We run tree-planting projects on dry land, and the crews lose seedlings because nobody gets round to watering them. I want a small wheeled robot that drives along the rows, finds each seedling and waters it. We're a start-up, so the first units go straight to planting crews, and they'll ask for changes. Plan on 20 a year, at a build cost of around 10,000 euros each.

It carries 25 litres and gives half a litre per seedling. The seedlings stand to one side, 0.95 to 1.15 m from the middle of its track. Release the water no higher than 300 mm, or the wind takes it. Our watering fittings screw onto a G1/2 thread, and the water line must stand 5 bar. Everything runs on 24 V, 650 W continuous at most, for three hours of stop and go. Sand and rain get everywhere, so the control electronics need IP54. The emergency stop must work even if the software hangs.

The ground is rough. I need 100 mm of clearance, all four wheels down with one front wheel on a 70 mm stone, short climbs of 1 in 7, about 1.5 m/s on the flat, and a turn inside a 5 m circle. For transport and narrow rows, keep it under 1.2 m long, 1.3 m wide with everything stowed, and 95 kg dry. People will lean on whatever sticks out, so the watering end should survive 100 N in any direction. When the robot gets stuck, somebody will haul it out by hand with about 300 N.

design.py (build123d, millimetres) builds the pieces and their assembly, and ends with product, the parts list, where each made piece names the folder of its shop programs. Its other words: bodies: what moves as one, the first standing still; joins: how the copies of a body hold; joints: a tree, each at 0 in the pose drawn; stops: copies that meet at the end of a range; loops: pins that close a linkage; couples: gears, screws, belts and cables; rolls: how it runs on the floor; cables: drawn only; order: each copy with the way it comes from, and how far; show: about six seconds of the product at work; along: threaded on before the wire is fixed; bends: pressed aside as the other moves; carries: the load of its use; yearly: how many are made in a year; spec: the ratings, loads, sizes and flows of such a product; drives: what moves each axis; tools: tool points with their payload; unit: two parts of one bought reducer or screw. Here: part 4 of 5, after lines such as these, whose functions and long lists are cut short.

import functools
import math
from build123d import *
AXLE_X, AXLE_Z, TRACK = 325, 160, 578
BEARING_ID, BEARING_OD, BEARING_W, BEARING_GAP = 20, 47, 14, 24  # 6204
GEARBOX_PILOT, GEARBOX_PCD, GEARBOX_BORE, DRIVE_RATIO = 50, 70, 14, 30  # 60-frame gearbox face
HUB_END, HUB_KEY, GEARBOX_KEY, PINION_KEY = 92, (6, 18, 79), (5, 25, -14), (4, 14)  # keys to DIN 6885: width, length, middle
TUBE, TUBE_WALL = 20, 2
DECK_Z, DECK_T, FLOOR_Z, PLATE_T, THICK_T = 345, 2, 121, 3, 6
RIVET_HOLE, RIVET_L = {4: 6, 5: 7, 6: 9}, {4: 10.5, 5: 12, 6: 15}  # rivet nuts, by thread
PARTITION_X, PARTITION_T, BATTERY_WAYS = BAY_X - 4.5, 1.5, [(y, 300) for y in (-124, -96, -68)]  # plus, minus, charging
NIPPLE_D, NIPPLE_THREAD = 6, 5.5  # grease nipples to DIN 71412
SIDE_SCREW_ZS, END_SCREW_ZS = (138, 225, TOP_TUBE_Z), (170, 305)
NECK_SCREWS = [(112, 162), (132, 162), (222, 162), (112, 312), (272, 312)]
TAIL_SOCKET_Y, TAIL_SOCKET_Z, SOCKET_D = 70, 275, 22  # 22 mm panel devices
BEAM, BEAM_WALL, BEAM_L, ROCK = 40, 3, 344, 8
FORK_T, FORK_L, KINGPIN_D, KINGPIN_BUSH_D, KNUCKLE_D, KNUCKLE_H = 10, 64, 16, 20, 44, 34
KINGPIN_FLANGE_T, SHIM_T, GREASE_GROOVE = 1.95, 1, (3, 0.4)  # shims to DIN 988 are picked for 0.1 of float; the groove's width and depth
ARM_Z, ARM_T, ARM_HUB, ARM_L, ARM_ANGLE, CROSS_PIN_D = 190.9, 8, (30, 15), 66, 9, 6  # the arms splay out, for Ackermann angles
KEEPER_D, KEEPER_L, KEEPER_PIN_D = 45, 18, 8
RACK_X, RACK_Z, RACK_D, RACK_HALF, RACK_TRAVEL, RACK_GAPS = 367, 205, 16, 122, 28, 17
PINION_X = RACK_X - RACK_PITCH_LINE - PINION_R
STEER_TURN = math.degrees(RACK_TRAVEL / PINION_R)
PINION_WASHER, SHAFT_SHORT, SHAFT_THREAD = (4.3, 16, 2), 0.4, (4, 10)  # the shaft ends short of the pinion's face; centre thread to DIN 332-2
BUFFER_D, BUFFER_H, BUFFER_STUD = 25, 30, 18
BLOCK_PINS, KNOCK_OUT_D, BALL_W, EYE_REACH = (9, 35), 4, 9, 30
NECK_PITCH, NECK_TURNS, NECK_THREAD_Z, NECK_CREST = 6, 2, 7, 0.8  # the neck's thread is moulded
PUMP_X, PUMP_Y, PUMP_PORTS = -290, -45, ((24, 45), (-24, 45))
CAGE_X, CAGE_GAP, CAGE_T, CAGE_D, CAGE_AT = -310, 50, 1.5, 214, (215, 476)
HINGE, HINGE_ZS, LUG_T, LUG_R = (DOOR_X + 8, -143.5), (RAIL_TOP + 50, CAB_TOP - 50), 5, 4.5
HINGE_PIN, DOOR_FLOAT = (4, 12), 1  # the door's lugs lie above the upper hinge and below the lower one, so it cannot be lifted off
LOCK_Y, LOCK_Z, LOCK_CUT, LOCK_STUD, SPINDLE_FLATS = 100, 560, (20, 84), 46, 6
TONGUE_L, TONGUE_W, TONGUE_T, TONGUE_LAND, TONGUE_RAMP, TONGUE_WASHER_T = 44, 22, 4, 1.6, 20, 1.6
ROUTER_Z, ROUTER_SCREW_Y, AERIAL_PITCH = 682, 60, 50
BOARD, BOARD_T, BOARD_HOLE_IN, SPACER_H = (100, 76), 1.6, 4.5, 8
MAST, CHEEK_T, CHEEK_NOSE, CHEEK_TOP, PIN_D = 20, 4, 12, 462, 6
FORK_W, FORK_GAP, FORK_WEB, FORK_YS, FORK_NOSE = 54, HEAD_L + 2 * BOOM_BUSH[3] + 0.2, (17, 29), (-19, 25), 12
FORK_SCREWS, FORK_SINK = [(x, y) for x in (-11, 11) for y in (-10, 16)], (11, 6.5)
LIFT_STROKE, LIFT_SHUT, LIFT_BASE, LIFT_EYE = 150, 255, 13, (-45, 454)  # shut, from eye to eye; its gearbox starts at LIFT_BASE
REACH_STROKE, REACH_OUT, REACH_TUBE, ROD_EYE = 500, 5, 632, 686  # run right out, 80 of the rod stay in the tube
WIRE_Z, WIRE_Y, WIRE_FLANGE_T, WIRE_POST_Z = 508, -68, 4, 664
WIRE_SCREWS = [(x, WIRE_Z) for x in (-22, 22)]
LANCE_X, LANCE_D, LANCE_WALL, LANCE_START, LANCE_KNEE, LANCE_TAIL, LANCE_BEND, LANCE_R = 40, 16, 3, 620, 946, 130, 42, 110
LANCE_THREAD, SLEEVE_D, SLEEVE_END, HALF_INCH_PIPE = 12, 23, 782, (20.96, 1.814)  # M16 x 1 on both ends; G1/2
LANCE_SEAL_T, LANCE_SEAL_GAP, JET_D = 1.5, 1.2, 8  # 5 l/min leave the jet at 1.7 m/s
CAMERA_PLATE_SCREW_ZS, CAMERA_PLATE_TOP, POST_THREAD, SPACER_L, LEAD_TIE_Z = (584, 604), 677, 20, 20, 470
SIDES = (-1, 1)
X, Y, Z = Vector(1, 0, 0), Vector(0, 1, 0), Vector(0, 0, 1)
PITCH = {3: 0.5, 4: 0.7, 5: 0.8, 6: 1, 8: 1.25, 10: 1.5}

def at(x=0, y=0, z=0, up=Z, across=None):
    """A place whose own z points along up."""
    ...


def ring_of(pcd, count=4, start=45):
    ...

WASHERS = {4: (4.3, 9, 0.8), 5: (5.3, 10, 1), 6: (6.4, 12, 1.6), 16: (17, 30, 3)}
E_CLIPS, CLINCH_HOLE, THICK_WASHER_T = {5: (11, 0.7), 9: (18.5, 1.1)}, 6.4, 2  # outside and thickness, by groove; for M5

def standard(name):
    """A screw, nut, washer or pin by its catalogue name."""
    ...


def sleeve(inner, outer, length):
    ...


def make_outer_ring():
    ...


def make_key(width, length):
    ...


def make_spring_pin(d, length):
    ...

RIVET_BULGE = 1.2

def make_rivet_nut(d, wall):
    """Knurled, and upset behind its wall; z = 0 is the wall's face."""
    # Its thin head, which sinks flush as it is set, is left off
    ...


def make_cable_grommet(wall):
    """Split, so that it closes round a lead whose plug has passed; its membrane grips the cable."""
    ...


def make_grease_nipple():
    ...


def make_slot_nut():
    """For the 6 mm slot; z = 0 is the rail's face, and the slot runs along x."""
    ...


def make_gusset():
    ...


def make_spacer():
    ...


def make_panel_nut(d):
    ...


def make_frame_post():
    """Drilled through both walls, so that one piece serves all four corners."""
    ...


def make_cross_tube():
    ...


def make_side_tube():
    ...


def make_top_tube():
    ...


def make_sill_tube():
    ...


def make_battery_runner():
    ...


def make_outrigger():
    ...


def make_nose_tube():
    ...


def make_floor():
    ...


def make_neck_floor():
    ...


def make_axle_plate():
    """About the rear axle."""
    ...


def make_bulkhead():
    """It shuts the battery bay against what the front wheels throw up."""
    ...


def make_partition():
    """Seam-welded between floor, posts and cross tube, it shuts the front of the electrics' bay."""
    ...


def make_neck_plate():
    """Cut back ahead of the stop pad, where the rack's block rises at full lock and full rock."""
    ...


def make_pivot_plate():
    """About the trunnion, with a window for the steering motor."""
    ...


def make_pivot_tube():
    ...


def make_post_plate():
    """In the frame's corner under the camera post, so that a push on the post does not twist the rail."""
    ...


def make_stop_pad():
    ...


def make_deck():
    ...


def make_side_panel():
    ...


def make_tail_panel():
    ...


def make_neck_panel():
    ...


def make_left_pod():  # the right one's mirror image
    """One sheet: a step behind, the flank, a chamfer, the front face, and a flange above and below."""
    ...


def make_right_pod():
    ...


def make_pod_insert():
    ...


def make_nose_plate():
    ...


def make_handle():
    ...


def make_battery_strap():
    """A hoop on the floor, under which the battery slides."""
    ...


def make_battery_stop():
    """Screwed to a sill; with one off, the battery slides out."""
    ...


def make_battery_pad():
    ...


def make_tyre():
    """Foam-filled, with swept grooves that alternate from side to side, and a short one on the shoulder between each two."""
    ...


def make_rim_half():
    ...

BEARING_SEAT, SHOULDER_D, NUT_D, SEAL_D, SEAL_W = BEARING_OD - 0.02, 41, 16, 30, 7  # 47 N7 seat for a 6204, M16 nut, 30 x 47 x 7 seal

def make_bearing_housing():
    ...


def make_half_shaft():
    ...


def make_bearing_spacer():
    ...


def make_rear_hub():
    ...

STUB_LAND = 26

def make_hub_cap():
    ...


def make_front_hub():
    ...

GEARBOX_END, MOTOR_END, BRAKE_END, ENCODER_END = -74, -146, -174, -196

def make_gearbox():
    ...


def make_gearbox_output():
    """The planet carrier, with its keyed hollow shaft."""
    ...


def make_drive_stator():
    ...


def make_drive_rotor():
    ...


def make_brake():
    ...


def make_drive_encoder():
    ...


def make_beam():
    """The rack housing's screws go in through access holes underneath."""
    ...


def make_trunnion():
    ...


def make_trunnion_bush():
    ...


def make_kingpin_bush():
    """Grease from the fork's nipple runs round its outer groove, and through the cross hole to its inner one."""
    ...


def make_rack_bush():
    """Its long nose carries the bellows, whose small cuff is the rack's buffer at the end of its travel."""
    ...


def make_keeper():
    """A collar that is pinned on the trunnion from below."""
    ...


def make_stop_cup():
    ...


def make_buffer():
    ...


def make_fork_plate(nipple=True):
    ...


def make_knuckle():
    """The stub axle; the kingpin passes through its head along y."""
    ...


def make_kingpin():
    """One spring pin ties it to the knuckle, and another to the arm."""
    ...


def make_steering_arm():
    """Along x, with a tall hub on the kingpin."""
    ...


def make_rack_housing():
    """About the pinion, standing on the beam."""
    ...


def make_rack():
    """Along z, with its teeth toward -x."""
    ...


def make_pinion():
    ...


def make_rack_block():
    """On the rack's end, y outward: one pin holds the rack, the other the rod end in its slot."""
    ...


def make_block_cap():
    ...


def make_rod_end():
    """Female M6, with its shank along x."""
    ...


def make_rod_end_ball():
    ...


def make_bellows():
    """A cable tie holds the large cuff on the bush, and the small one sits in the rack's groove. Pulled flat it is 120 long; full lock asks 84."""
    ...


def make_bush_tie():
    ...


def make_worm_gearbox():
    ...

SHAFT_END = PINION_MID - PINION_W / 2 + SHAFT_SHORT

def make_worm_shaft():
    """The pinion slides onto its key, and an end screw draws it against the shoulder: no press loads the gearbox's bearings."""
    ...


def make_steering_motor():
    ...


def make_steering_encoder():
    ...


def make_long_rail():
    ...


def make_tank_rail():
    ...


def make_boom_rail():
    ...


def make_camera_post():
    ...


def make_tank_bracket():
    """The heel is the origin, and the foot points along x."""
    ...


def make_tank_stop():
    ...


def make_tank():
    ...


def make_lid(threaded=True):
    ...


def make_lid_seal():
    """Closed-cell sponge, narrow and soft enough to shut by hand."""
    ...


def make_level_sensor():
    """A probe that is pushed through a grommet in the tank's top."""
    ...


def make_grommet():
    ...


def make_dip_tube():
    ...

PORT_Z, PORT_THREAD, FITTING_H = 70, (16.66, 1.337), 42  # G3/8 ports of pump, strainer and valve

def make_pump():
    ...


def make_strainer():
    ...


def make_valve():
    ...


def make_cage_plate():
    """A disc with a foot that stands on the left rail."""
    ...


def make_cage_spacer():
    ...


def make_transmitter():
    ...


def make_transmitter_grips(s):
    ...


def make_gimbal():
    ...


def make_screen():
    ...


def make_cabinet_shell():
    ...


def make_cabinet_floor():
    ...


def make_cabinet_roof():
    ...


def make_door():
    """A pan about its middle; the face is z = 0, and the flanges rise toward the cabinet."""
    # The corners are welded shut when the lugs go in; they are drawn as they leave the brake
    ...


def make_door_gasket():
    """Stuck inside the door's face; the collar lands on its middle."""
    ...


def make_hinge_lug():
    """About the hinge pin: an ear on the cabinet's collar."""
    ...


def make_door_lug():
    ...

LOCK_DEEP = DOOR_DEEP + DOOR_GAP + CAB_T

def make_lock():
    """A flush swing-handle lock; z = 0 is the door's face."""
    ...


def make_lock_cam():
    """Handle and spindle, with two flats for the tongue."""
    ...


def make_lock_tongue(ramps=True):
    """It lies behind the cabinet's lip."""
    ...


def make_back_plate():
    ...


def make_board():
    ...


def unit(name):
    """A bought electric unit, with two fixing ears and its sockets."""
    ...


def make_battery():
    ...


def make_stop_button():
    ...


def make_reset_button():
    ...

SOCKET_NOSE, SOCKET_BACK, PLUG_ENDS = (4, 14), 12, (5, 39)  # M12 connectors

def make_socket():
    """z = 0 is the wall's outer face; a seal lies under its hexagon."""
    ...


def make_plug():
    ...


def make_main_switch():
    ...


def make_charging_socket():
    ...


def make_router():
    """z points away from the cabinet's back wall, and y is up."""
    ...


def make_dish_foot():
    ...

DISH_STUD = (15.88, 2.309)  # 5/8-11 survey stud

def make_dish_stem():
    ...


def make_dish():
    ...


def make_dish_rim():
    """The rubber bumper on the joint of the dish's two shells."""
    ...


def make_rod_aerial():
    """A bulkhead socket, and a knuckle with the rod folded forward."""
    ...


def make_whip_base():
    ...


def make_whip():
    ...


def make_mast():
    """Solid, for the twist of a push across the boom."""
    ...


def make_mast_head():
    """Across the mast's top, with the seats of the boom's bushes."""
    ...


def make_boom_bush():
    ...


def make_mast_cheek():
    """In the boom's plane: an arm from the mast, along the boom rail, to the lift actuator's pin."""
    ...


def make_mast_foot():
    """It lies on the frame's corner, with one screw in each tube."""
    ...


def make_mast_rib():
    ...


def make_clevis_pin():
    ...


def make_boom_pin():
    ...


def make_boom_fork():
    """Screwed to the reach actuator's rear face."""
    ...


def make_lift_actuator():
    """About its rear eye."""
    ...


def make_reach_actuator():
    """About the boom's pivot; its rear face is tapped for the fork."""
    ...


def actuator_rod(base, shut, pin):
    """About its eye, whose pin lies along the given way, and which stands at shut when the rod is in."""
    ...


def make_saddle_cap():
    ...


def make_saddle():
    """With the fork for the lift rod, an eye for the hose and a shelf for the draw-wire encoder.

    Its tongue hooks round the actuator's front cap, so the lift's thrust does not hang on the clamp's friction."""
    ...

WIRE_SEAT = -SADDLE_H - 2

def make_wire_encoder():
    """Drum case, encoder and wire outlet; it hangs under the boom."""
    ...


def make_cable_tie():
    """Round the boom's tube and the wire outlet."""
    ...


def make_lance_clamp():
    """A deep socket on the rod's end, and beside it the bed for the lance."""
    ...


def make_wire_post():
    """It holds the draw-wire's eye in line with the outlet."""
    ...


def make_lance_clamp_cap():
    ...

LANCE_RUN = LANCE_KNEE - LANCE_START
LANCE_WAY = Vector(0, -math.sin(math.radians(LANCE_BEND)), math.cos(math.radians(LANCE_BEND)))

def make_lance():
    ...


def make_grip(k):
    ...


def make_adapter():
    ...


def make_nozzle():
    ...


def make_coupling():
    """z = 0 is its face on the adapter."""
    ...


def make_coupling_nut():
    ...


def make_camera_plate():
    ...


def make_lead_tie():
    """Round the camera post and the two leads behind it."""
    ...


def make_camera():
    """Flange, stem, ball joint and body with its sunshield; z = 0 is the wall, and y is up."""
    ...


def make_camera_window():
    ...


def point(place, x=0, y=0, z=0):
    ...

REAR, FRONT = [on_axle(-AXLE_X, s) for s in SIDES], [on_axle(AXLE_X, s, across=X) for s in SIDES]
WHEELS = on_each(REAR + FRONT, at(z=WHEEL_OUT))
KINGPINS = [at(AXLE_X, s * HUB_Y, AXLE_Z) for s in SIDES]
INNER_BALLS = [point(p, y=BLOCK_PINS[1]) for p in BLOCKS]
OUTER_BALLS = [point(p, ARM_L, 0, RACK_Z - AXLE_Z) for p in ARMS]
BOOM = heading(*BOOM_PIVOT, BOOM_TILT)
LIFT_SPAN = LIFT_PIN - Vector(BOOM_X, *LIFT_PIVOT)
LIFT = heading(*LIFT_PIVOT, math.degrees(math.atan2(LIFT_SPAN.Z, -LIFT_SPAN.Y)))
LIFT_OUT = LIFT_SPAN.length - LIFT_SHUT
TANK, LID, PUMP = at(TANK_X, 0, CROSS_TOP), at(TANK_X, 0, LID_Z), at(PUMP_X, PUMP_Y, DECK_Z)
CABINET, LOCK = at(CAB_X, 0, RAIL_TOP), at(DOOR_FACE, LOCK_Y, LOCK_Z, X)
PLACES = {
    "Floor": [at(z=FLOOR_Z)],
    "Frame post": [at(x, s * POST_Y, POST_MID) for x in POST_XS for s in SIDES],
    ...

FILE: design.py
# Screws that go into a thread, and plain nuts, carry a polyamide locking patch (DIN 267-28); it is not drawn
STANDARD = {
    "Panel screw": "ISO7380 M4x12", "Deck screw": "ISO4762 M4x12", "Clinch nut": "CLINCH M5", "Housing screw": "ISO4762 M6x25",
    "Axle washer": "ISO7089 M16", "Axle nut": "ISO10511 M16", "Wheel bolt": "ISO4017 M8x16", "Beam screw": "ISO4762 M6x16",
    "Block pin": "ISO2338 6x22", "Cap screw": "ISO4762 M4x10", "Tie rod": "ROD M6x40", "Tie rod nut": "ISO4035 M6", "Arm screw": "ISO4762 M6x20",
    "Arm washer": "ISO7089 M6", "Lock nut": "ISO4032 M3", "Tongue screw": "ISO7380 M4x10", "Aerial nut": "ISO4035 M6x0.75",
    "Pinion screw": "ISO4762 M4x10",
    "Worm screw": "ISO4762 M5x55", "Battery screw": "ISO7380 M5x16", "Floor screw": "ISO4762 M3x5", "Board screw": "ISO4762 M3x6",
    "Rail bolt": "ISO4762 M5x30", "Boom rail bolt": "ISO4762 M5x50", "Crossing screw": "ISO4762 M5x20", "Mast screw": "ISO4762 M5x20",
    "Post screw": "ISO4762 M5x30", "Post plate bolt": "ISO4762 M5x25", "Saddle washer": "ISO7089 M4", "Rod washer": "ISO7089 M6",
    "Gusset screw": "ISO4762 M5x8", "Stop screw": "ISO4762 M5x8", "Bracket screw": "ISO7380 M5x8",
    "Pump stud": "STUD M4x15", "Pump nut": "ISO10511 M4", "Cabinet washer": "ISO7089 M5", "Cabinet screw": "ISO4762 M5x25",
    "Cage screw": "ISO7380 M4x8", "Cage bolt": "ISO4762 M5x12", "Cage nut": "ISO10511 M5", "Socket nut": "ISO4035 M12x1.5",
    "Standoff": "STANDOFF M4x10", "Back plate screw": "ISO4762 M4x10", "Unit screw": "ISO4762 M3x6", "Router screw": "ISO7380 M4x8",
    "Cheek bolt": "ISO4762 M5x35", "Pin clip": "DIN6799 5", "Boom pin clip": "DIN6799 9", "Fork screw": "ISO4762 M6x16",
    "Saddle screw": "ISO4762 M4x40", "Saddle nut": "ISO10511 M4",  # the screws' ends stand well above their nuts
    "Encoder screw": "ISO4762 M4x10", "Rod bolt": "ISO4762 M6x45", "Rod nut": "ISO10511 M6", "Clamp screw": "ISO4762 M4x35", "Clamp nut": "ISO10511 M4",
    "Camera plate screw": "ISO7380 M5x30", "Camera screw": "ISO7380 M5x16", "Camera nut": "ISO4032 M5",
}


def placed(name, shape=None):
    """All copies of a piece; a standard part needs no shape."""
    shape = shape or standard(STANDARD[name])
    return [place * shape for place in PLACES[name]]


if __name__ == "__main__":
    assembly = Compound(children=[
        *placed("Floor", make_floor()),  # Floor
        *placed("Frame post", make_frame_post()),  # Frame post
        *placed("Axle plate", make_axle_plate()),  # Axle plate
        *placed("Cross tube", make_cross_tube()),  # Cross tube
        *placed("Side tube", make_side_tube()),  # Side tube
        *placed("Sill tube", make_sill_tube()),  # Sill tube
        *placed("Battery runner", make_battery_runner()),  # Battery runner
        *placed("Battery strap", make_battery_strap()),  # Battery strap
        *placed("Partition", make_partition()),  # Partition
        *placed("Top tube", make_top_tube()),  # Top tube
        *placed("Bulkhead", make_bulkhead()),  # Bulkhead
        *placed("Neck plate", make_neck_plate()),  # Neck plate
        *placed("Neck floor", make_neck_floor()),  # Neck floor
        *placed("Pivot plate", make_pivot_plate()),  # Pivot plate
        *placed("Pivot tube", make_pivot_tube()),  # Pivot tube
        *placed("Outrigger", make_outrigger()),  # Outrigger
        *placed("Nose tube", make_nose_tube()),  # Nose tube
        *placed("Post plate", make_post_plate()),  # Post plate
        *placed("Stop pad", make_stop_pad()),  # Stop pad
        *placed("Trunnion bush", make_trunnion_bush()),  # Trunnion bush
        *placed("Grease nipple", make_grease_nipple()),  # Grease nipple
        *placed("Deck", make_deck()),  # Deck
        *placed("Pump stud"),  # Pump stud
        *placed("Side panel", make_side_panel()),  # Side panel
        *placed("Neck panel", make_neck_panel()),  # Neck panel
        *placed("Tail panel", make_tail_panel()),  # Tail panel
        *placed("Right pod", make_right_pod()),  # Right pod

        *placed("Left pod", make_left_pod()),  # Left pod
        *placed("Pod insert", make_pod_insert()),  # Pod insert
        *placed("Nose plate", make_nose_plate()),  # Nose plate
        *placed("Handle", make_handle()),  # Handle
        *placed("Panel screw"),  # Panel screw
        *placed("Deck screw"),  # Deck screw
        *placed("Tube nut", make_rivet_nut(4, TUBE_WALL)),  # Tube nut
        *placed("Plate nut", make_rivet_nut(4, PLATE_T)),  # Plate nut
        *placed("Cable grommet", make_cable_grommet(PLATE_T)),  # Cable grommet
        *placed("Bay grommet", make_cable_grommet(PARTITION_T)),  # Bay grommet
        *placed("Gearbox", make_gearbox()),  # Gearbox
        *placed("Gearbox output", make_gearbox_output()),  # Gearbox output
        *placed("Drive stator", make_drive_stator()),  # Drive stator
        *placed("Drive rotor", make_drive_rotor()),  # Drive rotor
        *placed("Bearing housing", make_bearing_housing()),  # Bearing housing
        *placed("Half shaft", make_half_shaft()),  # Half shaft
        *placed("Rear hub", make_rear_hub()),  # Rear hub
        *placed("Brake", make_brake()),  # Brake
        *placed("Drive encoder", make_drive_encoder()),  # Drive encoder
        *placed("Housing screw"),  # Housing screw
        *placed("Gearbox key", make_key(*GEARBOX_KEY[:2])),  # Gearbox key
        *placed("Hub key", make_key(*HUB_KEY[:2])),  # Hub key
        *placed("Lip seal", sleeve(SEAL_D, BEARING_OD, SEAL_W)),  # Lip seal
        *placed("Outer ring", make_outer_ring()),  # Outer ring
        *placed("Inner ring", sleeve(BEARING_ID, 28.6, BEARING_W)),  # Inner ring
        *placed("Bearing spacer", make_bearing_spacer()),  # Bearing spacer
        *placed("Axle washer"),  # Axle washer
        *placed("Axle nut"),  # Axle nut
        *placed("Front hub", make_front_hub()),  # Front hub
        *placed("Hub seal", sleeve(STUB_LAND, BEARING_OD, SEAL_W)),  # Hub seal
        *placed("Hub cap", make_hub_cap()),  # Hub cap
        *placed("Knuckle", make_knuckle()),  # Knuckle
        *placed("Tyre", make_tyre()),  # Tyre
        *placed("Rim half", make_rim_half()),  # Rim half
        *placed("Wheel bolt"),  # Wheel bolt
        *placed("Beam", make_beam()),  # Beam
        *placed("Trunnion", make_trunnion()),  # Trunnion
        *placed("Keeper", make_keeper()),  # Keeper
        *placed("Keeper pin", make_spring_pin(KEEPER_PIN_D, KEEPER_D)),  # Keeper pin
        *placed("Stop cup", make_stop_cup()),  # Stop cup
        *placed("Buffer", make_buffer()),  # Buffer
        *placed("Buffer nut", make_rivet_nut(6, BEAM_WALL)),  # Buffer nut
        *placed("Fork plate", make_fork_plate()),  # Fork plate
        *placed("Kingpin bush", make_kingpin_bush()),  # Kingpin bush
        *placed("Kingpin shim", sleeve(KINGPIN_D + 0.1, 22, SHIM_T)),  # Kingpin shim
        *placed("Kingpin", make_kingpin()),  # Kingpin
        *placed("Knuckle pin", make_spring_pin(CROSS_PIN_D, 40)),  # Knuckle pin
        *placed("Steering arm", make_steering_arm()),  # Steering arm
        *placed("Arm pin", make_spring_pin(CROSS_PIN_D, ARM_HUB[0])),  # Arm pin
        *placed("Rack housing", make_rack_housing()),  # Rack housing
        *placed("Beam screw"),  # Beam screw
        *placed("Rack bush", make_rack_bush()),  # Rack bush
        *placed("Bellows", make_bellows()),  # Bellows
        *placed("Bush tie", make_bush_tie()),  # Bush tie
        *placed("Rack", make_rack()),  # Rack
        *placed("Rack block", make_rack_block()),  # Rack block
        *placed("Block pin"),  # Block pin
        *placed("Block cap", make_block_cap()),  # Block cap
        *placed("Cap screw"),  # Cap screw
        *placed("Rod end", make_rod_end()),  # Rod end
        *placed("Rod end ball", make_rod_end_ball()),  # Rod end ball
        *placed("Tie rod"),  # Tie rod
        *placed("Tie rod nut"),  # Tie rod nut
        *placed("Arm washer"),  # Arm washer
        *placed("Arm screw"),  # Arm screw
        *placed("Worm gearbox", make_worm_gearbox()),  # Worm gearbox
        *placed("Worm shaft", make_worm_shaft()),  # Worm shaft
        *placed("Steering motor", make_steering_motor()),  # Steering motor
        *placed("Steering encoder", make_steering_encoder()),  # Steering encoder
        *placed("Pinion", make_pinion()),  # Pinion
        *placed("Pinion key", make_key(*PINION_KEY)),  # Pinion key
        *placed("Pinion washer", sleeve(*PINION_WASHER)),  # Pinion washer
        *placed("Pinion screw"),  # Pinion screw
        *placed("Worm screw"),  # Worm screw
        *placed("Battery", make_battery()),  # Battery
        *placed("Battery stop", make_battery_stop()),  # Battery stop
        *placed("Battery screw"),  # Battery screw
        *placed("Battery pad", make_battery_pad()),  # Battery pad
        *placed("Motor driver", unit("Motor driver")),  # Motor driver
        *placed("Contactor", unit("Contactor")),  # Contactor
        *placed("Fuse block", unit("Fuse block")),  # Fuse block
        *placed("Stop terminals", unit("Stop terminals")),  # Stop terminals
        *placed("Floor screw"),  # Floor screw
        *placed("Board spacer", make_spacer()),  # Board spacer
        *placed("Controller board", make_board()),  # Controller board
        *placed("Board screw"),  # Board screw
        *placed("Main switch", make_main_switch()),  # Main switch
        *placed("Charging socket", make_charging_socket()),  # Charging socket
        *placed("Stop button", make_stop_button()),  # Stop button
        *placed("Reset button", make_reset_button()),  # Reset button
        *placed("Device nut", make_panel_nut(SOCKET_D)),  # Device nut
        *placed("Long rail", make_long_rail()),  # Long rail
        *placed("Tank rail", make_tank_rail()),  # Tank rail
        *placed("Boom rail", make_boom_rail()),  # Boom rail
        *placed("Camera post", make_camera_post()),  # Camera post
        *placed("Post screw"),  # Post screw
        *placed("Post plate bolt"),  # Post plate bolt
        *placed("Lead tie", make_lead_tie()),  # Lead tie
        *placed("Rail nut", make_slot_nut()),  # Rail nut
        *placed("Post nut", make_slot_nut()),  # Post nut
        *placed("Bracket nut", make_slot_nut()),  # Bracket nut
        *placed("Rail bolt"),  # Rail bolt
        *placed("Boom rail bolt"),  # Boom rail bolt
        *placed("Frame nut", make_rivet_nut(5, TUBE_WALL)),  # Frame nut
        *placed("Crossing washer", sleeve(5.3, 9, WASHERS[5][2])),  # Crossing washer
        *placed("Crossing screw"),  # Crossing screw
        *placed("Gusset", make_gusset()),  # Gusset
        *placed("Gusset screw"),  # Gusset screw
        *placed("Tank stop", make_tank_stop()),  # Tank stop
        *placed("Stop screw"),  # Stop screw
        *placed("Tank bracket", make_tank_bracket()),  # Tank bracket
        *placed("Bracket screw"),  # Bracket screw
        *placed("Tank", make_tank()),  # Tank
        *placed("Lid", make_lid()),  # Lid
        *placed("Grommet", make_grommet()),  # Grommet
        *placed("Dip tube", make_dip_tube()),  # Dip tube
        *placed("Level sensor", make_level_sensor()),  # Level sensor
        *placed("Lid seal", make_lid_seal()),  # Lid seal
        *placed("Pump", make_pump()),  # Pump
        *placed("Strainer", make_strainer()),  # Strainer
        *placed("Valve", make_valve()),  # Valve
        *placed("Pump nut"),  # Pump nut
        *placed("Cage plate", make_cage_plate()),  # Cage plate
        *placed("Cage spacer", make_cage_spacer()),  # Cage spacer
        *placed("Cage screw"),  # Cage screw
        *placed("Cage bolt"),  # Cage bolt
        *placed("Cage nut"),  # Cage nut
        *placed("Transmitter", make_transmitter()),  # Transmitter
        *placed("Right grip", make_transmitter_grips(-1)),  # Right grip
        *placed("Left grip", make_transmitter_grips(1)),  # Left grip
        *placed("Gimbal", make_gimbal()),  # Gimbal
        *placed("Screen", make_screen()),  # Screen
        *placed("Cabinet shell", make_cabinet_shell()),  # Cabinet shell
        *placed("Cabinet floor", make_cabinet_floor()),  # Cabinet floor
        *placed("Cabinet roof", make_cabinet_roof()),  # Cabinet roof
        *placed("Clinch nut"),  # Clinch nut
        *placed("Cabinet washer"),  # Cabinet washer
        *placed("Cabinet screw"),  # Cabinet screw
        *placed("Hinge lug", make_hinge_lug()),  # Hinge lug
        *placed("Door lug", make_door_lug()),  # Door lug
        *placed("Hinge pin", make_spring_pin(*HINGE_PIN)),  # Hinge pin
        *placed("Door", make_door()),  # Door
        *placed("Door gasket", make_door_gasket()),  # Door gasket
        *placed("Lock", make_lock()),  # Lock
        *placed("Lock cam", make_lock_cam()),  # Lock cam
        *placed("Lock nut"),  # Lock nut
        *placed("Lock tongue", make_lock_tongue()),  # Lock tongue
        *placed("Tongue washer", sleeve(4.3, 12, TONGUE_WASHER_T)),  # Tongue washer
        *placed("Tongue screw"),  # Tongue screw
        *placed("Lead socket", make_socket()),  # Lead socket
        *placed("Lead plug", make_plug()),  # Lead plug
        *placed("Network socket", make_socket()),  # Network socket
        *placed("Network plug", make_plug()),  # Network plug
        *placed("Aerial socket", make_socket()),  # Aerial socket
        *placed("Aerial plug", make_plug()),  # Aerial plug
        *placed("Supply socket", make_socket()),  # Supply socket
        *placed("Supply plug", make_plug()),  # Supply plug
        *placed("Socket nut"),  # Socket nut
        *placed("Standoff"),  # Standoff
        *placed("Back plate", make_back_plate()),  # Back plate
        *placed("Back plate screw"),  # Back plate screw
        *placed("Computer", unit("Computer")),  # Computer
        *placed("Radio", unit("Radio")),  # Radio
        *placed("RTK receiver", unit("RTK receiver")),  # RTK receiver
        *placed("Converter", unit("Converter")),  # Converter
        *placed("Terminal block", unit("Terminal block")),  # Terminal block
        *placed("RC receiver", unit("RC receiver")),  # RC receiver
        *placed("Safety relay", unit("Safety relay")),  # Safety relay
        *placed("Unit screw"),  # Unit screw
        *placed("Router", make_router()),  # Router
        *placed("Router screw"),  # Router screw
        *placed("Dish foot", make_dish_foot()),  # Dish foot
        *placed("Dish stem", make_dish_stem()),  # Dish stem
        *placed("Dish", make_dish()),  # Dish
        *placed("Dish rim", make_dish_rim()),  # Dish rim
        *placed("Rod aerial", make_rod_aerial()),  # Rod aerial
        *placed("Aerial nut"),  # Aerial nut
        *placed("Whip base", make_whip_base()),  # Whip base
        *placed("Whip", make_whip()),  # Whip
        *placed("Mast", make_mast()),  # Mast
        *placed("Mast head", make_mast_head()),  # Mast head
        *placed("Boom bush", make_boom_bush()),  # Boom bush
        *placed("Mast foot", make_mast_foot()),  # Mast foot
        *placed("Mast rib", make_mast_rib()),  # Mast rib
        *placed("Mast screw"),  # Mast screw
        *placed("Mast cheek", make_mast_cheek()),  # Mast cheek
        *placed("Cheek bolt"),  # Cheek bolt
        *placed("Cheek washer", sleeve(5.3, 15, THICK_WASHER_T)),  # Cheek washer
        *placed("Cheek spacer", sleeve(5.3, 10, MAST)),  # Cheek spacer
        *placed("Cheek nut", make_slot_nut()),  # Cheek nut
        *placed("Clevis pin", make_clevis_pin()),  # Clevis pin
        *placed("Pin clip"),  # Pin clip
        *placed("Boom pin", make_boom_pin()),  # Boom pin
        *placed("Boom pin clip"),  # Boom pin clip
        *placed("Boom fork", make_boom_fork()),  # Boom fork
        *placed("Fork screw"),  # Fork screw
        *placed("Lift actuator", make_lift_actuator()),  # Lift actuator
        *placed("Lift rod", actuator_rod(LIFT_BASE, LIFT_SHUT, X)),  # Lift rod
        *placed("Reach actuator", make_reach_actuator()),  # Reach actuator
        *placed("Saddle", make_saddle()),  # Saddle
        *placed("Saddle cap", make_saddle_cap()),  # Saddle cap
        *placed("Wire encoder", make_wire_encoder()),  # Wire encoder
        *placed("Lance clamp", make_lance_clamp()),  # Lance clamp
        *placed("Lance clamp cap", make_lance_clamp_cap()),  # Lance clamp cap
        *placed("Reach rod", actuator_rod(FORK_WEB[1], ROD_EYE - REACH_OUT, Y)),  # Reach rod
        *placed("Saddle washer"),  # Saddle washer
        *placed("Saddle screw"),  # Saddle screw
        *placed("Saddle nut"),  # Saddle nut
        *placed("Encoder screw"),  # Encoder screw
        *placed("Cable tie", make_cable_tie()),  # Cable tie
        *placed("Rod washer"),  # Rod washer
        *placed("Rod bolt"),  # Rod bolt
        *placed("Rod nut"),  # Rod nut
        *placed("Wire post", make_wire_post()),  # Wire post
        *placed("Clamp screw"),  # Clamp screw
        *placed("Clamp nut"),  # Clamp nut
        *placed("Lance", make_lance()),  # Lance
        *placed("Adapter", make_adapter()),  # Adapter
        *placed("Nozzle", make_nozzle()),  # Nozzle
        *placed("Coupling", make_coupling()),  # Coupling
        *placed("Lance seal", sleeve(LANCE_D - 2 * LANCE_WALL, LANCE_D, LANCE_SEAL_T)),  # Lance seal
        *placed("Coupling nut", make_coupling_nut()),  # Coupling nut
        *placed("Lance grip", make_grip(1)),  # Lance grip
        *placed("Short grip", make_grip(0)),  # Short grip
        *placed("Camera spacer", sleeve(5.3, 12, SPACER_L)),  # Camera spacer
        *placed("Camera plate", make_camera_plate()),  # Camera plate
        *placed("Camera plate screw"),  # Camera plate screw
        *placed("Camera", make_camera()),  # Camera
        *placed("Camera window", make_camera_window()),  # Camera window
        *placed("Camera screw"),  # Camera screw
        *placed("Camera nut"),  # Camera nut
    ])


# ================================================================ The product

def made(material, finish, *names, **more):
    return {n: {"folder": n.lower().replace(" ", "_"), "material": material, "finish": finish, **more} for n in names}


def bought(what, material, finish, grams, *threads, **more):
    return {"bought": what, "material": material, "finish": finish, "grams": grams, **({"threads": list(threads)} if threads else {}), **more}


def thread(male, d, start, end, pitch=None):
    return {"male": male, "d": d, "pitch": pitch or PITCH[d], "from": list(start), "to": list(end)}


def male(d, z0, z1, pitch=None, xy=(0, 0)):
    return thread(True, d, (*xy, z0), (*xy, z1), pitch)


def female(d, z0, z1, pitch=None, xy=(0, 0)):
    return thread(False, d, (*xy, z0), (*xy, z1), pitch)


BLACK, WHITE, GREY, ALU, ZINC, RED = "#1b1c1f paint", "#e4e4df paint", "#c6cfca paint", "aluminium", "zinc steel", "#d8283c plastic"
STEEL, ALLOY, SHEET_ALU, STAINLESS = "mild steel S235", "aluminium 6061-T6", "aluminium 5052-H32", "stainless steel 304"
GEARMOTOR = "planetary gearbox motor, brushless 24 V 200 W 3000 rpm, 30:1, with brake and encoder"
STEER_MOTOR = "worm gearbox motor, brushless 24 V 100 W 3000 rpm, 60:1, with absolute encoder"
LIFT_UNIT = "self-locking linear actuator 24 V 40 W, 1500 N, 5 mm/s, 150 stroke, with limit switches and potentiometer"
REACH_UNIT = "guided linear actuator 24 V 40 W, 300 N, 500 stroke, with limit switches, a tapped rear face and a rod that cannot turn"
ROD_END, TX_UNIT, CAMERA_UNIT = "rod end PHS6, female M6", "radio control transmitter 2.4 GHz", "bullet camera 12 V 4 W, Ethernet"
DISH_UNIT = "GNSS survey antenna 152, 5/8-11 socket, TNC"
CONNECTOR_KINDS = {"Lead": "M12 A-coded, 4 A, keyed for its lead", "Network": "M12 D-coded, Ethernet", "Aerial": "coaxial 50 ohm in an M12 shell",
                   "Supply": "M12 L-coded, 16 A"}
LOCK_UNIT, COUPLING_UNIT = "flush cabinet lock with cam and gasket", "hose quick coupling 1/2 inch with G1/2 tap piece and seal"
SLOT_NUT = bought("slot nut M5, slot 6", "steel", ZINC, 2.5, female(5, -0.6, -5.4))
DEVICE_THREAD = male(SOCKET_D, 0, -12, 1.5)
UNIONS, PORT = "with G3/8 swivel nut, seal and hose nut", female(PORT_THREAD[0], 0, 11, PORT_THREAD[1])

PIECES = {
    **made(STEEL, BLACK, "Floor", "Frame post", "Axle plate", "Cross tube", "Side tube", "Sill tube", "Top tube", "Bulkhead", "Neck plate",
           "Neck floor", "Pivot plate", "Pivot tube", "Outrigger", "Nose tube", "Post plate", "Stop pad", "Beam", "Nose plate", "Handle",
           "Battery strap", "Battery runner", "Partition", "Stop cup"),
    **made("structural steel S355", BLACK, "Trunnion", "Fork plate"),
    **made("structural steel S355", ZINC, "Steering arm", "Keeper", "Lock tongue"),
    **made("structural steel S355", "#b4b7ba paint", "Mast", "Mast head", "Mast cheek", "Mast foot", "Mast rib"),
    **made("structural steel S355", GREY, "Hinge lug", "Door lug"),
    **made(STEEL, ZINC, "Bearing spacer"),
    **made(STEEL, "#b9a577 zinc steel", "Block cap"),
    **made("steel C45", "blackened steel", "Knuckle", "Rack", "Rear hub"),
    **made("alloy steel 42CrMo4", "blackened steel", "Half shaft", "Pinion", "Kingpin"),  # bar as sold, quenched and tempered
    **made("alloy steel 42CrMo4", ZINC, "Clevis pin", "Boom pin"),
    **made("phosphor bronze", "bronze", "Trunnion bush", "Kingpin bush", "Rack bush"),
    **made(ALLOY, "#202124 anodised aluminium", "Bearing housing", "Front hub", "Rack housing", "Rack block"),
    **made(SHEET_ALU, BLACK, "Deck"),
    **made(SHEET_ALU, WHITE, "Side panel", "Neck panel", "Tail panel", "Right pod", "Left pod"),
    **made("aluminium 6063-T6", ALU, "Long rail", "Tank rail", "Boom rail", "Camera post"),
    **made(ALLOY, ALU, "Dish stem", "Boom fork"),
    **made(SHEET_ALU, ALU, "Back plate", "Battery stop", "Cage plate"),
    **made(ALLOY, "#1428d2 anodised aluminium", "Lance"),
    **made(STAINLESS, "stainless steel", "Tank bracket", "Tank stop"),
    **made("steel DC01", BLACK, "Rim half"),
    **made("steel DC01", GREY, "Cabinet shell", "Cabinet floor", "Cabinet roof", "Door"),
    **made("brass C360", "brass", "Adapter", "Nozzle"),
    **made("acrylic", "#14161c plastic", "Pod insert"),
    **made("acrylic", "clear", "Camera plate"),
    **made("foam", "black foam", "Battery pad", "Door gasket", "Lid seal"),  # closed-cell EPDM
    **made("HDPE", "#efece6 plastic", "Tank"),
    **made("HDPE", "#c41e2c plastic", "Lid"),
    **made("PA12", "white plastic", "Saddle", "Saddle cap"),
    **made(ALLOY, "#d8283c anodised aluminium", "Lance clamp", "Lance clamp cap"),
    **made("FR4", "green", "Controller board"),
    **{name: {"bought": what} for name, what in STANDARD.items()},
    **{name: {"bought": STANDARD[name], "finish": "stainless steel"} for name in ("Cap screw", "Deck screw", "Clamp screw")},
    "Outer ring": {"bought": "BEARING 6204"}, "Inner ring": {"bought": "BEARING 6204"},
    "Rail nut": SLOT_NUT, "Post nut": SLOT_NUT, "Bracket nut": SLOT_NUT, "Cheek nut": SLOT_NUT,
    **{name: bought(f"rivet nut M{d}, knurled, thin head", "steel", ZINC, grams, female(d, -wall - RIVET_BULGE, -RIVET_L[d]), set=True)
       for name, d, wall, grams in (("Tube nut", 4, TUBE_WALL, 1.2), ("Plate nut", 4, PLATE_T, 1.2), ("Frame nut", 5, TUBE_WALL, 1.7),
                                    ("Buffer nut", 6, BEAM_WALL, 3.8))},
    "Tongue washer": bought("thick washer DIN 7349 M4", "steel", ZINC, 1.2),
    "Crossing washer": bought("small washer ISO 7092 M5", "steel", ZINC, 0.3),
    "Cheek washer": bought("thick washer DIN 7349 M5", "steel", ZINC, 2.4),
    "Cheek spacer": bought("spacer sleeve 5.3 x 10 x 20", "steel", ZINC, 9),
    "Camera spacer": bought("spacer sleeve 5.3 x 12 x 20", "aluminium", ALU, 5),
    "Cage spacer": bought("round spacer M4 x 50, female at both ends", "aluminium", ALU, 6, female(4, 0, 10), female(4, CAGE_GAP, CAGE_GAP - 10)),
    "Kingpin shim": bought("shim ring DIN 988 16 x 22 x 1, or the set that leaves 0.1 of float", "steel", "steel", 1.4),
    "Boom bush": bought("self-lubricating polymer flanged bush 12 x 14 x 12", "PA6-GF30", "dark grey plastic", 1),
    "Grease nipple": bought("grease nipple DIN 71412 A M6x1", "steel", ZINC, 2, male(NIPPLE_D, 0, -NIPPLE_THREAD)),
    **{name: bought(f"split membrane grommet 20 for a {wall} wall and cables of 4 to 10", "rubber EPDM", "black rubber", 3)
       for name, wall in (("Cable grommet", PLATE_T), ("Bay grommet", PARTITION_T))},
    **{f"{kind} socket": bought(f"sealed panel socket, {what}", "brass", "nickel", 14, male(12, 0, 1 - SOCKET_BACK, 1.5), male(12, *SOCKET_NOSE, 1))
       for kind, what in CONNECTOR_KINDS.items()},
    **{f"{kind} plug": bought(f"sealed plug, {what}", "TPU", "black plastic", 12, female(12, PLUG_ENDS[0], SOCKET_NOSE[1], 1))
       for kind, what in CONNECTOR_KINDS.items()},
    "Lance seal": bought("flat washer 10 x 16 x 1.5", "rubber EPDM", "black rubber", 0.2),
    "Wire post": bought("spring post M4 with cross hole", "stainless steel", "stainless steel", 7, male(4, 0, -7)),
    "Tyre": bought("tyre 320 x 140 for a 6 inch split rim, foam-filled", "rubber", "#242426 rubber", 2600),
    "Gearbox": bought(GEARMOTOR, "steel", "blackened steel", 800, *[female(6, -THICK_T, -THICK_T - 14, xy=p) for p in ring_of(GEARBOX_PCD)]),
    "Gearbox output": bought(GEARMOTOR, "steel", "steel", 300),
    "Drive stator": bought(GEARMOTOR, "aluminium", BLACK, 750),
    "Drive rotor": bought(GEARMOTOR, "steel", "steel", 300),
    "Brake": bought(GEARMOTOR, "steel", ZINC, 350),
    "Drive encoder": bought(GEARMOTOR, "ABS", "black plastic", 60),
    "Worm gearbox": bought(STEER_MOTOR, "aluminium", ALU, 550),
    "Worm shaft": bought(STEER_MOTOR, "steel", "steel", 180, female(SHAFT_THREAD[0], SHAFT_END, SHAFT_END + SHAFT_THREAD[1])),
    "Steering motor": bought(STEER_MOTOR, "steel", BLACK, 850),
    "Steering encoder": bought(STEER_MOTOR, "aluminium", BLACK, 70),
    "Gearbox key": bought("parallel key DIN 6885 A 5x5x25", "steel", "steel", 5),
    "Hub key": bought("parallel key DIN 6885 A 6x6x18", "steel", "steel", 5),
    "Pinion key": bought("parallel key DIN 6885 A 4x4x14", "steel", "steel", 1.5),
    "Pinion washer": bought("shaft end washer 4.3 x 16 x 2", "steel", ZINC, 2.9),
    "Knuckle pin": bought("spring pin ISO 8752 6x40", "spring steel", "blackened steel", 5),
    "Arm pin": bought("spring pin ISO 8752 6x30", "spring steel", "blackened steel", 4),
    "Keeper pin": bought("spring pin ISO 8752 8x45", "spring steel", "blackened steel", 10),
    "Hinge pin": bought("spring pin ISO 8752 4x12", "spring steel", "blackened steel", 0.6),
    "Lip seal": bought("radial shaft seal 30 x 47 x 7", "rubber NBR", "black rubber", 12),
    "Hub seal": bought("radial shaft seal 26 x 47 x 7", "rubber NBR", "black rubber", 13),
    "Hub cap": bought("rubber hub cap for a 47 bore", "rubber NBR", "black rubber", 14),
    "Buffer": bought("rubber buffer 25 x 30 with M6 x 18 stud", "rubber NR", "black rubber", 25, male(6, 0, -BUFFER_STUD)),
    "Bellows": bought("rack bellows 23/16, 26 to 95 long", "rubber CR", "black rubber", 14),
    **{name: bought("cable tie 3.6 x 140", "PA6", "black plastic", 0.6, flexible=True) for name in ("Bush tie", "Lead tie")},
    "Rod end": bought(ROD_END, "steel", ZINC, 20, thread(False, 6, (EYE_REACH, 0, 0), (EYE_REACH - 14, 0, 0))),
    "Rod end ball": bought(ROD_END, "steel", "chrome", 5),
    "Battery": bought("sealed lithium-ion battery 24 V 30 Ah, 100 A, with protection, thermistor, fused sockets and handle", "ABS", "#27456e plastic", 6000),
    "Motor driver": bought("sealed brushless servo driver 24 V 15 A, 30 A peak, CAN, with safe torque off and a brake output on its own supply",
                           "aluminium", BLACK, 260),
    "Contactor": bought("sealed two-pole DC contactor 24 V 100 A, coil 3 W, with mirror contact", "PA6", "black plastic", 280),
    "Fuse block": bought("sealed fuse block IP67 24 V with minus bar: 80 A for the drives, 15 A for the cabinet", "PA6", "dark grey plastic", 130),
    "Stop terminals": bought("sealed distribution box 24 V with five M12 sockets", "PA6", "yellow plastic", 70),
    "Safety relay": bought("two-channel safety relay 24 V 2 W with monitored reset, three contacts of 8 A", "PA6", "yellow plastic", 190),
    "Main switch": bought("rotary battery switch 24 V 125 A", "PA6", RED, 110, DEVICE_THREAD),
    "Reset button": bought("push button 22 mm, one normally open contact", "PA6", "#2458b8 plastic", 25, DEVICE_THREAD),
    "Charging socket": bought("charging socket 24 V 10 A with cap", "PA6", "black plastic", 35, DEVICE_THREAD),
    "Stop button": bought("latching emergency stop button 22 mm, two normally closed contacts of 10 A", "PA6", RED, 45, DEVICE_THREAD),
    "Device nut": bought("panel nut M22x1.5", "PA6", "black plastic", 2, female(SOCKET_D, 0, 4, 1.5)),
    "Board spacer": bought("hexagon spacer M3 x 8, male and female", "brass", "brass", 1.6, male(3, 0, -4), female(3, SPACER_H, SPACER_H - 6)),
    "Gusset": bought("cast corner bracket 2028 for 20 mm profile", "aluminium", ALU, 12),
    "Level sensor": bought("capacitive level probe 12 x 220, 5 V", "PP", "white plastic", 35),
    "Grommet": bought("tank grommet 18/12", "rubber EPDM", "black rubber", 3),
    "Dip tube": bought("dip tube 12 x 240 with elbow and hose nut", "PP", "white plastic", 16),
    "Pump": bought("diaphragm pump 24 V 50 W, 5 l/min, with 5 bar pressure switch", "PA6", "black plastic", 750,
                   *[male(PORT_THREAD[0], PORT_Z, PORT_Z + 10, PORT_THREAD[1], p) for p in PUMP_PORTS]),
    "Strainer": bought(f"suction strainer, 50 mesh, {UNIONS}", "PP", "dark grey plastic", 45, PORT),
    "Valve": bought(f"solenoid valve 24 V 6 W, normally closed, {UNIONS}", "brass", "brass", 190, PORT),
    "Transmitter": bought(TX_UNIT, "ABS", "#e6e6e4 plastic", 340),
    "Right grip": bought(TX_UNIT, "ABS", "#59605a plastic", 12), "Left grip": bought(TX_UNIT, "ABS", "#59605a plastic", 12),
    "Gimbal": bought(TX_UNIT, "ABS", "#3a3238 plastic", 15), "Screen": bought(TX_UNIT, "glass", "#55666a plastic", 16),
    "Lock": bought(LOCK_UNIT, "zinc", "chrome", 110, *[male(3, 0, -6, xy=(0, s * LOCK_STUD)) for s in SIDES]),
    "Lock cam": bought(LOCK_UNIT, "zinc", "chrome", 30, female(4, -LOCK_DEEP - 2.5, 7.5 - LOCK_DEEP)),
    "Computer": bought("embedded AI computer 12 V 25 W, with CAN and two powered Ethernet ports", "aluminium", "dark grey paint", 650),
    "Radio": bought("UHF correction radio 12 V 2 W", "aluminium", "#2c5aa0 paint", 110),
    "RTK receiver": bought("RTK satellite receiver with inertial sensor, 12 V 3 W", "aluminium", BLACK, 220),
    "RC receiver": bought("radio control receiver 2.4 GHz, 5 V 0.5 W", "ABS", "black plastic", 25),
    "Rod aerial": bought("hinged rod aerial 2.4 GHz on a bulkhead socket", "TPU", "#4a4a4e plastic", 18, male(6, 0, -8, 0.75)),
    "Converter": bought("DC converter 24 V to 12 V, 120 W", "aluminium", ALU, 280),
    "Terminal block": bought("terminal block 24 V, with fuses of 10 A for converter and board and 4 A for the safety relay", "PA6", "grey plastic", 110),
    "Router": bought("4G and Wi-Fi router 12 V 8 W with four aerials", "ASA", "white plastic", 420,
                     *[female(4, 0, 9, xy=(s * ROUTER_SCREW_Y, 0)) for s in SIDES]),
    "Dish foot": bought("pot magnet 90, rubber-coated, with M10 thread", "steel", "#23262c rubber", 330, female(10, 12, 2)),
    "Dish": bought(DISH_UNIT, "ASA", "#f4eee8 plastic", 370, female(DISH_STUD[0], 0, 19, DISH_STUD[1])),
    "Dish rim": bought(DISH_UNIT, "TPU", "#4c4c50 rubber", 10),
    "Whip base": bought("magnet base 72 for a whip aerial", "steel", "chrome", 200, female(8, 15, 4)),
    "Whip": bought("UHF whip aerial 440 with M8 stud", "steel", BLACK, 50, male(8, 0, -9)),
    "Lift actuator": bought(LIFT_UNIT, "aluminium", ALU, 900), "Lift rod": bought(LIFT_UNIT, "aluminium", ALU, 120),
    "Reach actuator": bought(REACH_UNIT, "aluminium", ALU, 1200, *[female(6, FORK_WEB[1], FORK_WEB[1] + 12, xy=p) for p in FORK_SCREWS]),
    "Reach rod": bought(REACH_UNIT, "aluminium", ALU, 310),
    "Wire encoder": bought("draw-wire encoder 600 mm, 5 V", "aluminium", BLACK, 190,
                           *[thread(False, 4, (x, WIRE_SEAT, z), (x, WIRE_SEAT - WIRE_FLANGE_T, z)) for x, z in WIRE_SCREWS]),
    "Cable tie": bought("cable tie 8 x 300", "PA6", "black plastic", 3, flexible=True),
    "Lance grip": bought("rubber sleeve 16 x 23, 87 long", "rubber EPDM", "#262626 rubber", 21),
    "Short grip": bought("rubber sleeve 16 x 23, 16 long", "rubber EPDM", "#262626 rubber", 4),
    "Coupling": bought(COUPLING_UNIT, "ABS", "#22242a plastic", 20, female(HALF_INCH_PIPE[0], 0, -15, HALF_INCH_PIPE[1])),
    "Coupling nut": bought(COUPLING_UNIT, "ABS", "#1fa055 plastic", 18),
    "Camera": bought(CAMERA_UNIT, "aluminium", "#f4f1ea paint", 380), "Camera window": bought(CAMERA_UNIT, "glass", "black plastic", 6),
}
PIECES["Lance"]["threads"] = [male(LANCE_D, 0, LANCE_THREAD, 1),
                              thread(True, LANCE_D, *[Z * LANCE_RUN + LANCE_WAY * (LANCE_TAIL - back) for back in (0, LANCE_THREAD)], 1)]
PIECES["Adapter"]["threads"] = [female(LANCE_D, LANCE_THREAD - 1, 2.5, 1)]
PIECES["Nozzle"]["threads"] = [female(LANCE_D, 1 - LANCE_THREAD, -2.5, 1)]


def every(*names):
    return [f"{name}-{k + 1}" for name in names for k in range(len(PLACES[name]))]


def share(k, of, *names):
    """The k-th of so many equal shares of each piece's copies."""
    return [c for name in names for size in [len(PLACES[name]) // of] for c in every(name)[k * size:(k + 1) * size]]


def place_of(copy):
    name, _, number = copy.rpartition("-")
    return PLACES[name][int(number) - 1]


def wheel(k):
    return share(k, 4, "Tyre", "Rim half", "Wheel bolt")


def axle_stack(k):
    """What an axle's nut clamps."""
    return share(k, 4, "Inner ring", "Bearing spacer", "Axle washer", "Axle nut")


SIDE_NAMES = ("right", "left")
BODIES = {
    "chassis": ["Floor-1"],
    "axle": every("Beam", "Trunnion", "Keeper", "Keeper pin", "Buffer", "Buffer nut", "Stop cup", "Fork plate", "Kingpin bush", "Rack housing",
                  "Beam screw", "Rack bush", "Bellows", "Bush tie", "Worm gearbox", "Steering motor", "Steering encoder", "Worm screw")
    + every("Grease nipple")[1:],
    "pinion": every("Pinion", "Pinion key", "Pinion washer", "Pinion screw", "Worm shaft"),
    "rack": every("Rack", "Rack block", "Block pin", "Block cap", "Cap screw") + every("Rod end ball")[::2],
    "lift cylinder": ["Lift actuator-1"],
    "lift rod": ["Lift rod-1"],
    "boom": every("Reach actuator", "Saddle", "Saddle cap", "Saddle screw", "Saddle washer", "Saddle nut", "Wire encoder", "Encoder screw",
                  "Cable tie", "Boom fork", "Fork screw", "Boom pin", "Boom pin clip") + ["Clevis pin-2", "Pin clip-2"],
    "lance": every("Reach rod", "Lance clamp", "Lance clamp cap", "Rod bolt", "Rod nut", "Clamp screw", "Clamp nut", "Lance", "Adapter", "Nozzle",
                   "Coupling", "Coupling nut", "Lance grip", "Short grip", "Lance seal", "Rod washer", "Wire post"),
    "door": every("Door", "Door lug", "Hinge pin", "Door gasket", "Lock", "Lock nut"),
    "lock cam": every("Lock cam", "Lock tongue", "Tongue washer", "Tongue screw"),
    "lid": every("Lid", "Lid seal", "Transmitter", "Right grip", "Left grip", "Gimbal", "Screen"),
}
for k, side in enumerate(SIDE_NAMES):
    BODIES |= {
        f"{side} rear wheel": wheel(k) + axle_stack(k) + share(k, 2, "Half shaft", "Rear hub", "Hub key", "Gearbox key", "Gearbox output"),
        f"{side} rotor": share(k, 2, "Drive rotor"),
        f"{side} knuckle": axle_stack(k + 2) + share(k, 2, "Knuckle", "Kingpin", "Knuckle pin", "Steering arm", "Arm pin", "Kingpin shim",
                                                     "Arm washer", "Arm screw") + share(k, 2, "Rod end ball")[1:],
        f"{side} front wheel": wheel(k + 2) + share(k, 2, "Front hub", "Hub seal", "Hub cap") + share(k + 2, 4, "Outer ring"),
        f"{side} tie rod": share(k, 2, "Rod end", "Tie rod", "Tie rod nut"),
    }


def joined(how, first, second):
    """Joins between two lists of copies, the shorter one shared out along the longer."""
    a, b = [every(x) if isinstance(x, str) else x for x in (first, second)]
    count = max(len(a), len(b))
    return [[a[k * len(a) // count], b[k * len(b) // count], how] for k in range(count)]


def each_with_each(how, first, second):
    return [[a, b, how] for a in every(first) for b in every(second)]


# The tube or plate in which each rivet nut sits
TUBE_NUT_SEATS = [c for k in (1, 2) for c in [f"Frame post-{n}" for n in (k, k + 2) for _ in SIDE_SCREW_ZS] + [f"Side tube-{k}"]] \
    + [c for c in every("Frame post") for _ in END_SCREW_ZS] + ["Nose tube-1"] * 4
PLATE_NUT_SEATS = [c for c in every("Neck plate") for _ in NECK_SCREWS] + ["Bulkhead-1"] * 2
FRAME_NUT_SEATS = ["Cross tube-2"] * 2 + every("Top tube") * 2 + ["Outrigger-1"] * 2 + ["Cross tube-1"] * 3 + ["Side tube-2"] \
    + [c for c in every("Sill tube") for _ in SIDES]

# Saddle and lance clamp need no join: the four screws of each squeeze its tube, and keys place it
JOINS = [
    # MIG fillets on frame, axle and mast, TIG seams on the cabinet
    *[j for name in ("Frame post", "Axle plate", "Sill tube", "Bulkhead", "Partition", "Battery strap") for j in joined("weld", name, "Floor")],
    *joined("weld", "Partition", ["Frame post-3", "Frame post-4", "Cross tube-2"]), *each_with_each("weld", "Battery runner", "Sill tube"),
    *joined("weld", "Frame post", "Cross tube"), *joined("weld", "Frame post", every("Side tube") * 2), *joined("weld", "Frame post", every("Axle plate") * 2),
    *joined("weld", "Top tube", ["Cross tube-2"]), *joined("weld", "Post plate", ["Cross tube-1", "Side tube-1"]),
    *[j for name in ("Top tube", "Sill tube", "Neck plate") for j in joined("weld", name, "Bulkhead")],
    *[j for name in ("Neck floor", "Pivot plate", "Outrigger", "Nose tube") for j in each_with_each("weld", name, "Neck plate")],
    *joined("weld", "Stop pad", "Neck plate"), *joined("weld", "Pivot plate", "Pivot tube"), *joined("weld", "Handle", "Nose plate"),
    *joined("weld", "Fork plate", "Beam"), *joined("weld", "Trunnion", "Beam"),
    *joined("weld", every("Mast cheek", "Mast head"), "Mast"), *joined("weld", every("Mast", "Mast cheek", "Mast rib"), "Mast foot"),
    ["Mast rib-1", "Mast cheek-2", "weld"],

    *joined("stake", "Tube nut", TUBE_NUT_SEATS), *joined("stake", "Plate nut", PLATE_NUT_SEATS), *joined("stake", "Frame nut", FRAME_NUT_SEATS),
    *joined("stake", "Buffer nut", "Beam"),
    *[j for name in ("Cabinet floor", "Cabinet roof", "Hinge lug") for j in joined("weld", name, "Cabinet shell")], *joined("weld", "Door lug", "Door"),
    *joined("press", "Trunnion bush", "Pivot tube"), *joined("press", "Kingpin bush", "Fork plate"), *joined("press", "Rack bush", "Rack housing"),
    *joined("press", "Outer ring", every("Bearing housing", "Front hub")), *joined("press", "Lip seal", "Bearing housing"),
    *joined("press", "Hub seal", "Front hub"), *joined("press", "Hub cap", "Front hub"), *joined("press", "Boom bush", "Mast head"),
    *joined("press", "Knuckle pin", "Kingpin"), *joined("press", "Arm pin", "Kingpin"), *joined("press", "Keeper pin", "Trunnion"),
    *joined("press", "Bellows", "Rack bush"),
    *joined("press", "Rim half", "Tyre"), *joined("press", "Clinch nut", "Cabinet floor"), *joined("press", "Standoff", "Cabinet shell"),
    *joined("press", "Hinge pin", "Door lug"), *joined("press", "Pump stud", "Deck"),
    *joined("press", "Cable grommet", "Bulkhead"), *joined("press", "Bay grommet", "Partition"),
    *joined("press", "Grommet", "Tank"), *joined("press", every("Dip tube", "Level sensor"), "Grommet"),
    *joined("press", every("Lance grip", "Short grip"), "Lance"), *joined("press", "Lid seal", "Lid"),
    *joined("glue", "Pod insert", every("Right pod", "Left pod")), *joined("glue", "Door gasket", "Door"),
    *joined("glue", "Battery pad", "Battery stop"),
    *joined("tie", "Cable tie", "Reach actuator"), *joined("tie", "Lead tie", "Camera post"),
    *joined("tie", "Bush tie", "Bellows"),
    *joined("magnet", every("Dish foot", "Whip base"), "Cabinet roof"),
    *joined("rests", "Tank", "Tank rail"),  # between its brackets and stops
    *joined("rests", "Transmitter", "Lid"),  # laid there while the robot stands
]


def hinge(name, on, moves, where, axis, **more):
    return {"name": name, "type": "hinge", "on": on, "moves": moves, "at": where, "axis": axis, **more}


def slide(name, on, moves, where, axis, span, **more):
    return {"name": name, "type": "slide", "on": on, "moves": moves, "at": where, "axis": axis, "range": span, **more}


DOOR_SWING = 95
LIFT_RANGE, REACH_RANGE = [-LIFT_OUT, LIFT_STROKE - LIFT_OUT], [-REACH_OUT, REACH_STROKE - REACH_OUT]
JOINTS = [
    hinge("axle rock", "chassis", "axle", (AXLE_X, 0, AXLE_Z), X, range=[-ROCK, ROCK], holds_by="load"),
    hinge("steering", "axle", "pinion", (PINION_X, 0, RACK_Z), Z, range=[-STEER_TURN, STEER_TURN]),
    slide("rack", "axle", "rack", (RACK_X, 0, RACK_Z), Y, [-RACK_TRAVEL, RACK_TRAVEL]),
    hinge("boom tilt", "chassis", "boom", point(BOOM), -X, range=[-35.5, 2.1]),  # from 14.5 degrees below level to 23 above
    hinge("lift pivot", "chassis", "lift cylinder", point(LIFT), -X, range=[-44.2, 2]),
    slide("lift", "lift cylinder", "lift rod", point(LIFT), LIFT_SPAN.normalized(), LIFT_RANGE),
    slide("reach", "boom", "lance", point(BOOM), Plane(BOOM).z_dir, REACH_RANGE),
    hinge("latch", "door", "lock cam", point(LOCK), X, range=[0, 90], holds_by=["Lock-1", "Lock cam-1"]),
    hinge("door", "chassis", "door", (*HINGE, HINGE_ZS[0]), -Z, range=[0, DOOR_SWING], after={"latch": 90}, holds_by="hand"),
    {"name": "lid", "type": "screw", "on": "chassis", "moves": "lid", "at": point(LID), "axis": Z, "pitch": NECK_PITCH, "range": [0, 1080],
     "comes_out": True, "holds_by": ["Lid seal-1", "Tank-1"]},
]
for k, side in enumerate(SIDE_NAMES):
    JOINTS += [
        hinge(f"{side} drive", "chassis", f"{side} rear wheel", point(WHEELS[k]), Y),
        hinge(f"{side} rotor", "chassis", f"{side} rotor", point(REAR[k], z=GEARBOX_END), Y),
        hinge(f"{side} kingpin", "axle", f"{side} knuckle", point(KINGPINS[k]), Z, range=[[-30, 25], [-25, 30]][k]),
        hinge(f"{side} front wheel", f"{side} knuckle", f"{side} front wheel", point(WHEELS[k + 2]), Y),
        hinge(f"{side} tie rod", "rack", f"{side} tie rod", INNER_BALLS[k], Z, range=[-20, 20]),
    ]


# ---- Order of assembly. Moves run from a copy's place outward, in its own axes unless it says otherwise.

def put(copies, *moves, own=True):
    """One step for each copy. Without moves it comes along its own z, as a screw does."""
    steps = []
    for copy in every(copies) if isinstance(copies, str) else copies:
        turn = Plane(place_of(copy) if own else at())
        steps.append({"put": [copy], "path": [turn.from_local_coords(m) - turn.origin for m in moves or [Z * 100]]})
    return steps


def lay(copies, *moves):
    return put(copies, *moves, own=False)


def together(copies, *moves):
    return [{"put": copies, **({"path": list(moves)} if moves else {})}]


def group(name, steps, *moves):
    return [{"group": name, "steps": steps}, *together([f"@{name}"], *moves)]


def tied(copies):
    return [{"put": [copy], "in_place": "tied"} for copy in copies]


def bearing(k, way):
    return together([f"Outer ring-{k + 1}", f"Inner ring-{k + 1}"], way * 60)


def rear_drive(k):
    out, mine = Y * SIDES[k], lambda *names: share(k, 2, *names)
    cartridge = together(mine("Bearing housing")) + bearing(2 * k, -out) + put(share(k, 4, "Bearing spacer")) + bearing(2 * k + 1, out) \
        + put(mine("Lip seal")) + put(mine("Half shaft"), Z * -150) + put(mine("Gearbox key"), X * 6, Z * -40)
    return together(mine("Gearbox", "Gearbox output", "Drive stator", "Drive rotor", "Brake", "Drive encoder"), out * -7, X * 80, out * -30, Z * 260) \
        + group(f"{SIDE_NAMES[k]} bearing cartridge", cartridge, out * 80) + put(mine("Housing screw"))


def steering_side(k):
    out, mine = Y * SIDES[k], lambda *names: share(k, 2, *names)
    eye = lambda n, *moves: together([f"Rod end-{2 * k + n}", f"Rod end ball-{2 * k + n}"], *moves)
    along = (OUTER_BALLS[k] - INNER_BALLS[k]).normalized() * 50
    nuts = mine("Tie rod nut")
    tie_rod = together(mine("Tie rod")) + lay(nuts[:1], -along) + lay(nuts[1:], along) + eye(1, -along) + eye(2, along)
    return put(mine("Kingpin bush"), Z * 12) + put(mine("Knuckle"), Z * 60) + put(mine("Kingpin shim"), X * 60) + put(mine("Kingpin", "Knuckle pin")) \
        + put(mine("Bellows")) + tied(mine("Bush tie")) + put(mine("Rack block"), Y * 20, Z * 60) + put(mine("Steering arm", "Arm pin")) \
        + group(f"{SIDE_NAMES[k]} tie rod", tie_rod, X * 70) + put(mine("Arm washer"), X * 40) \
        + put(mine("Block pin", "Block cap", "Cap screw", "Arm screw"))
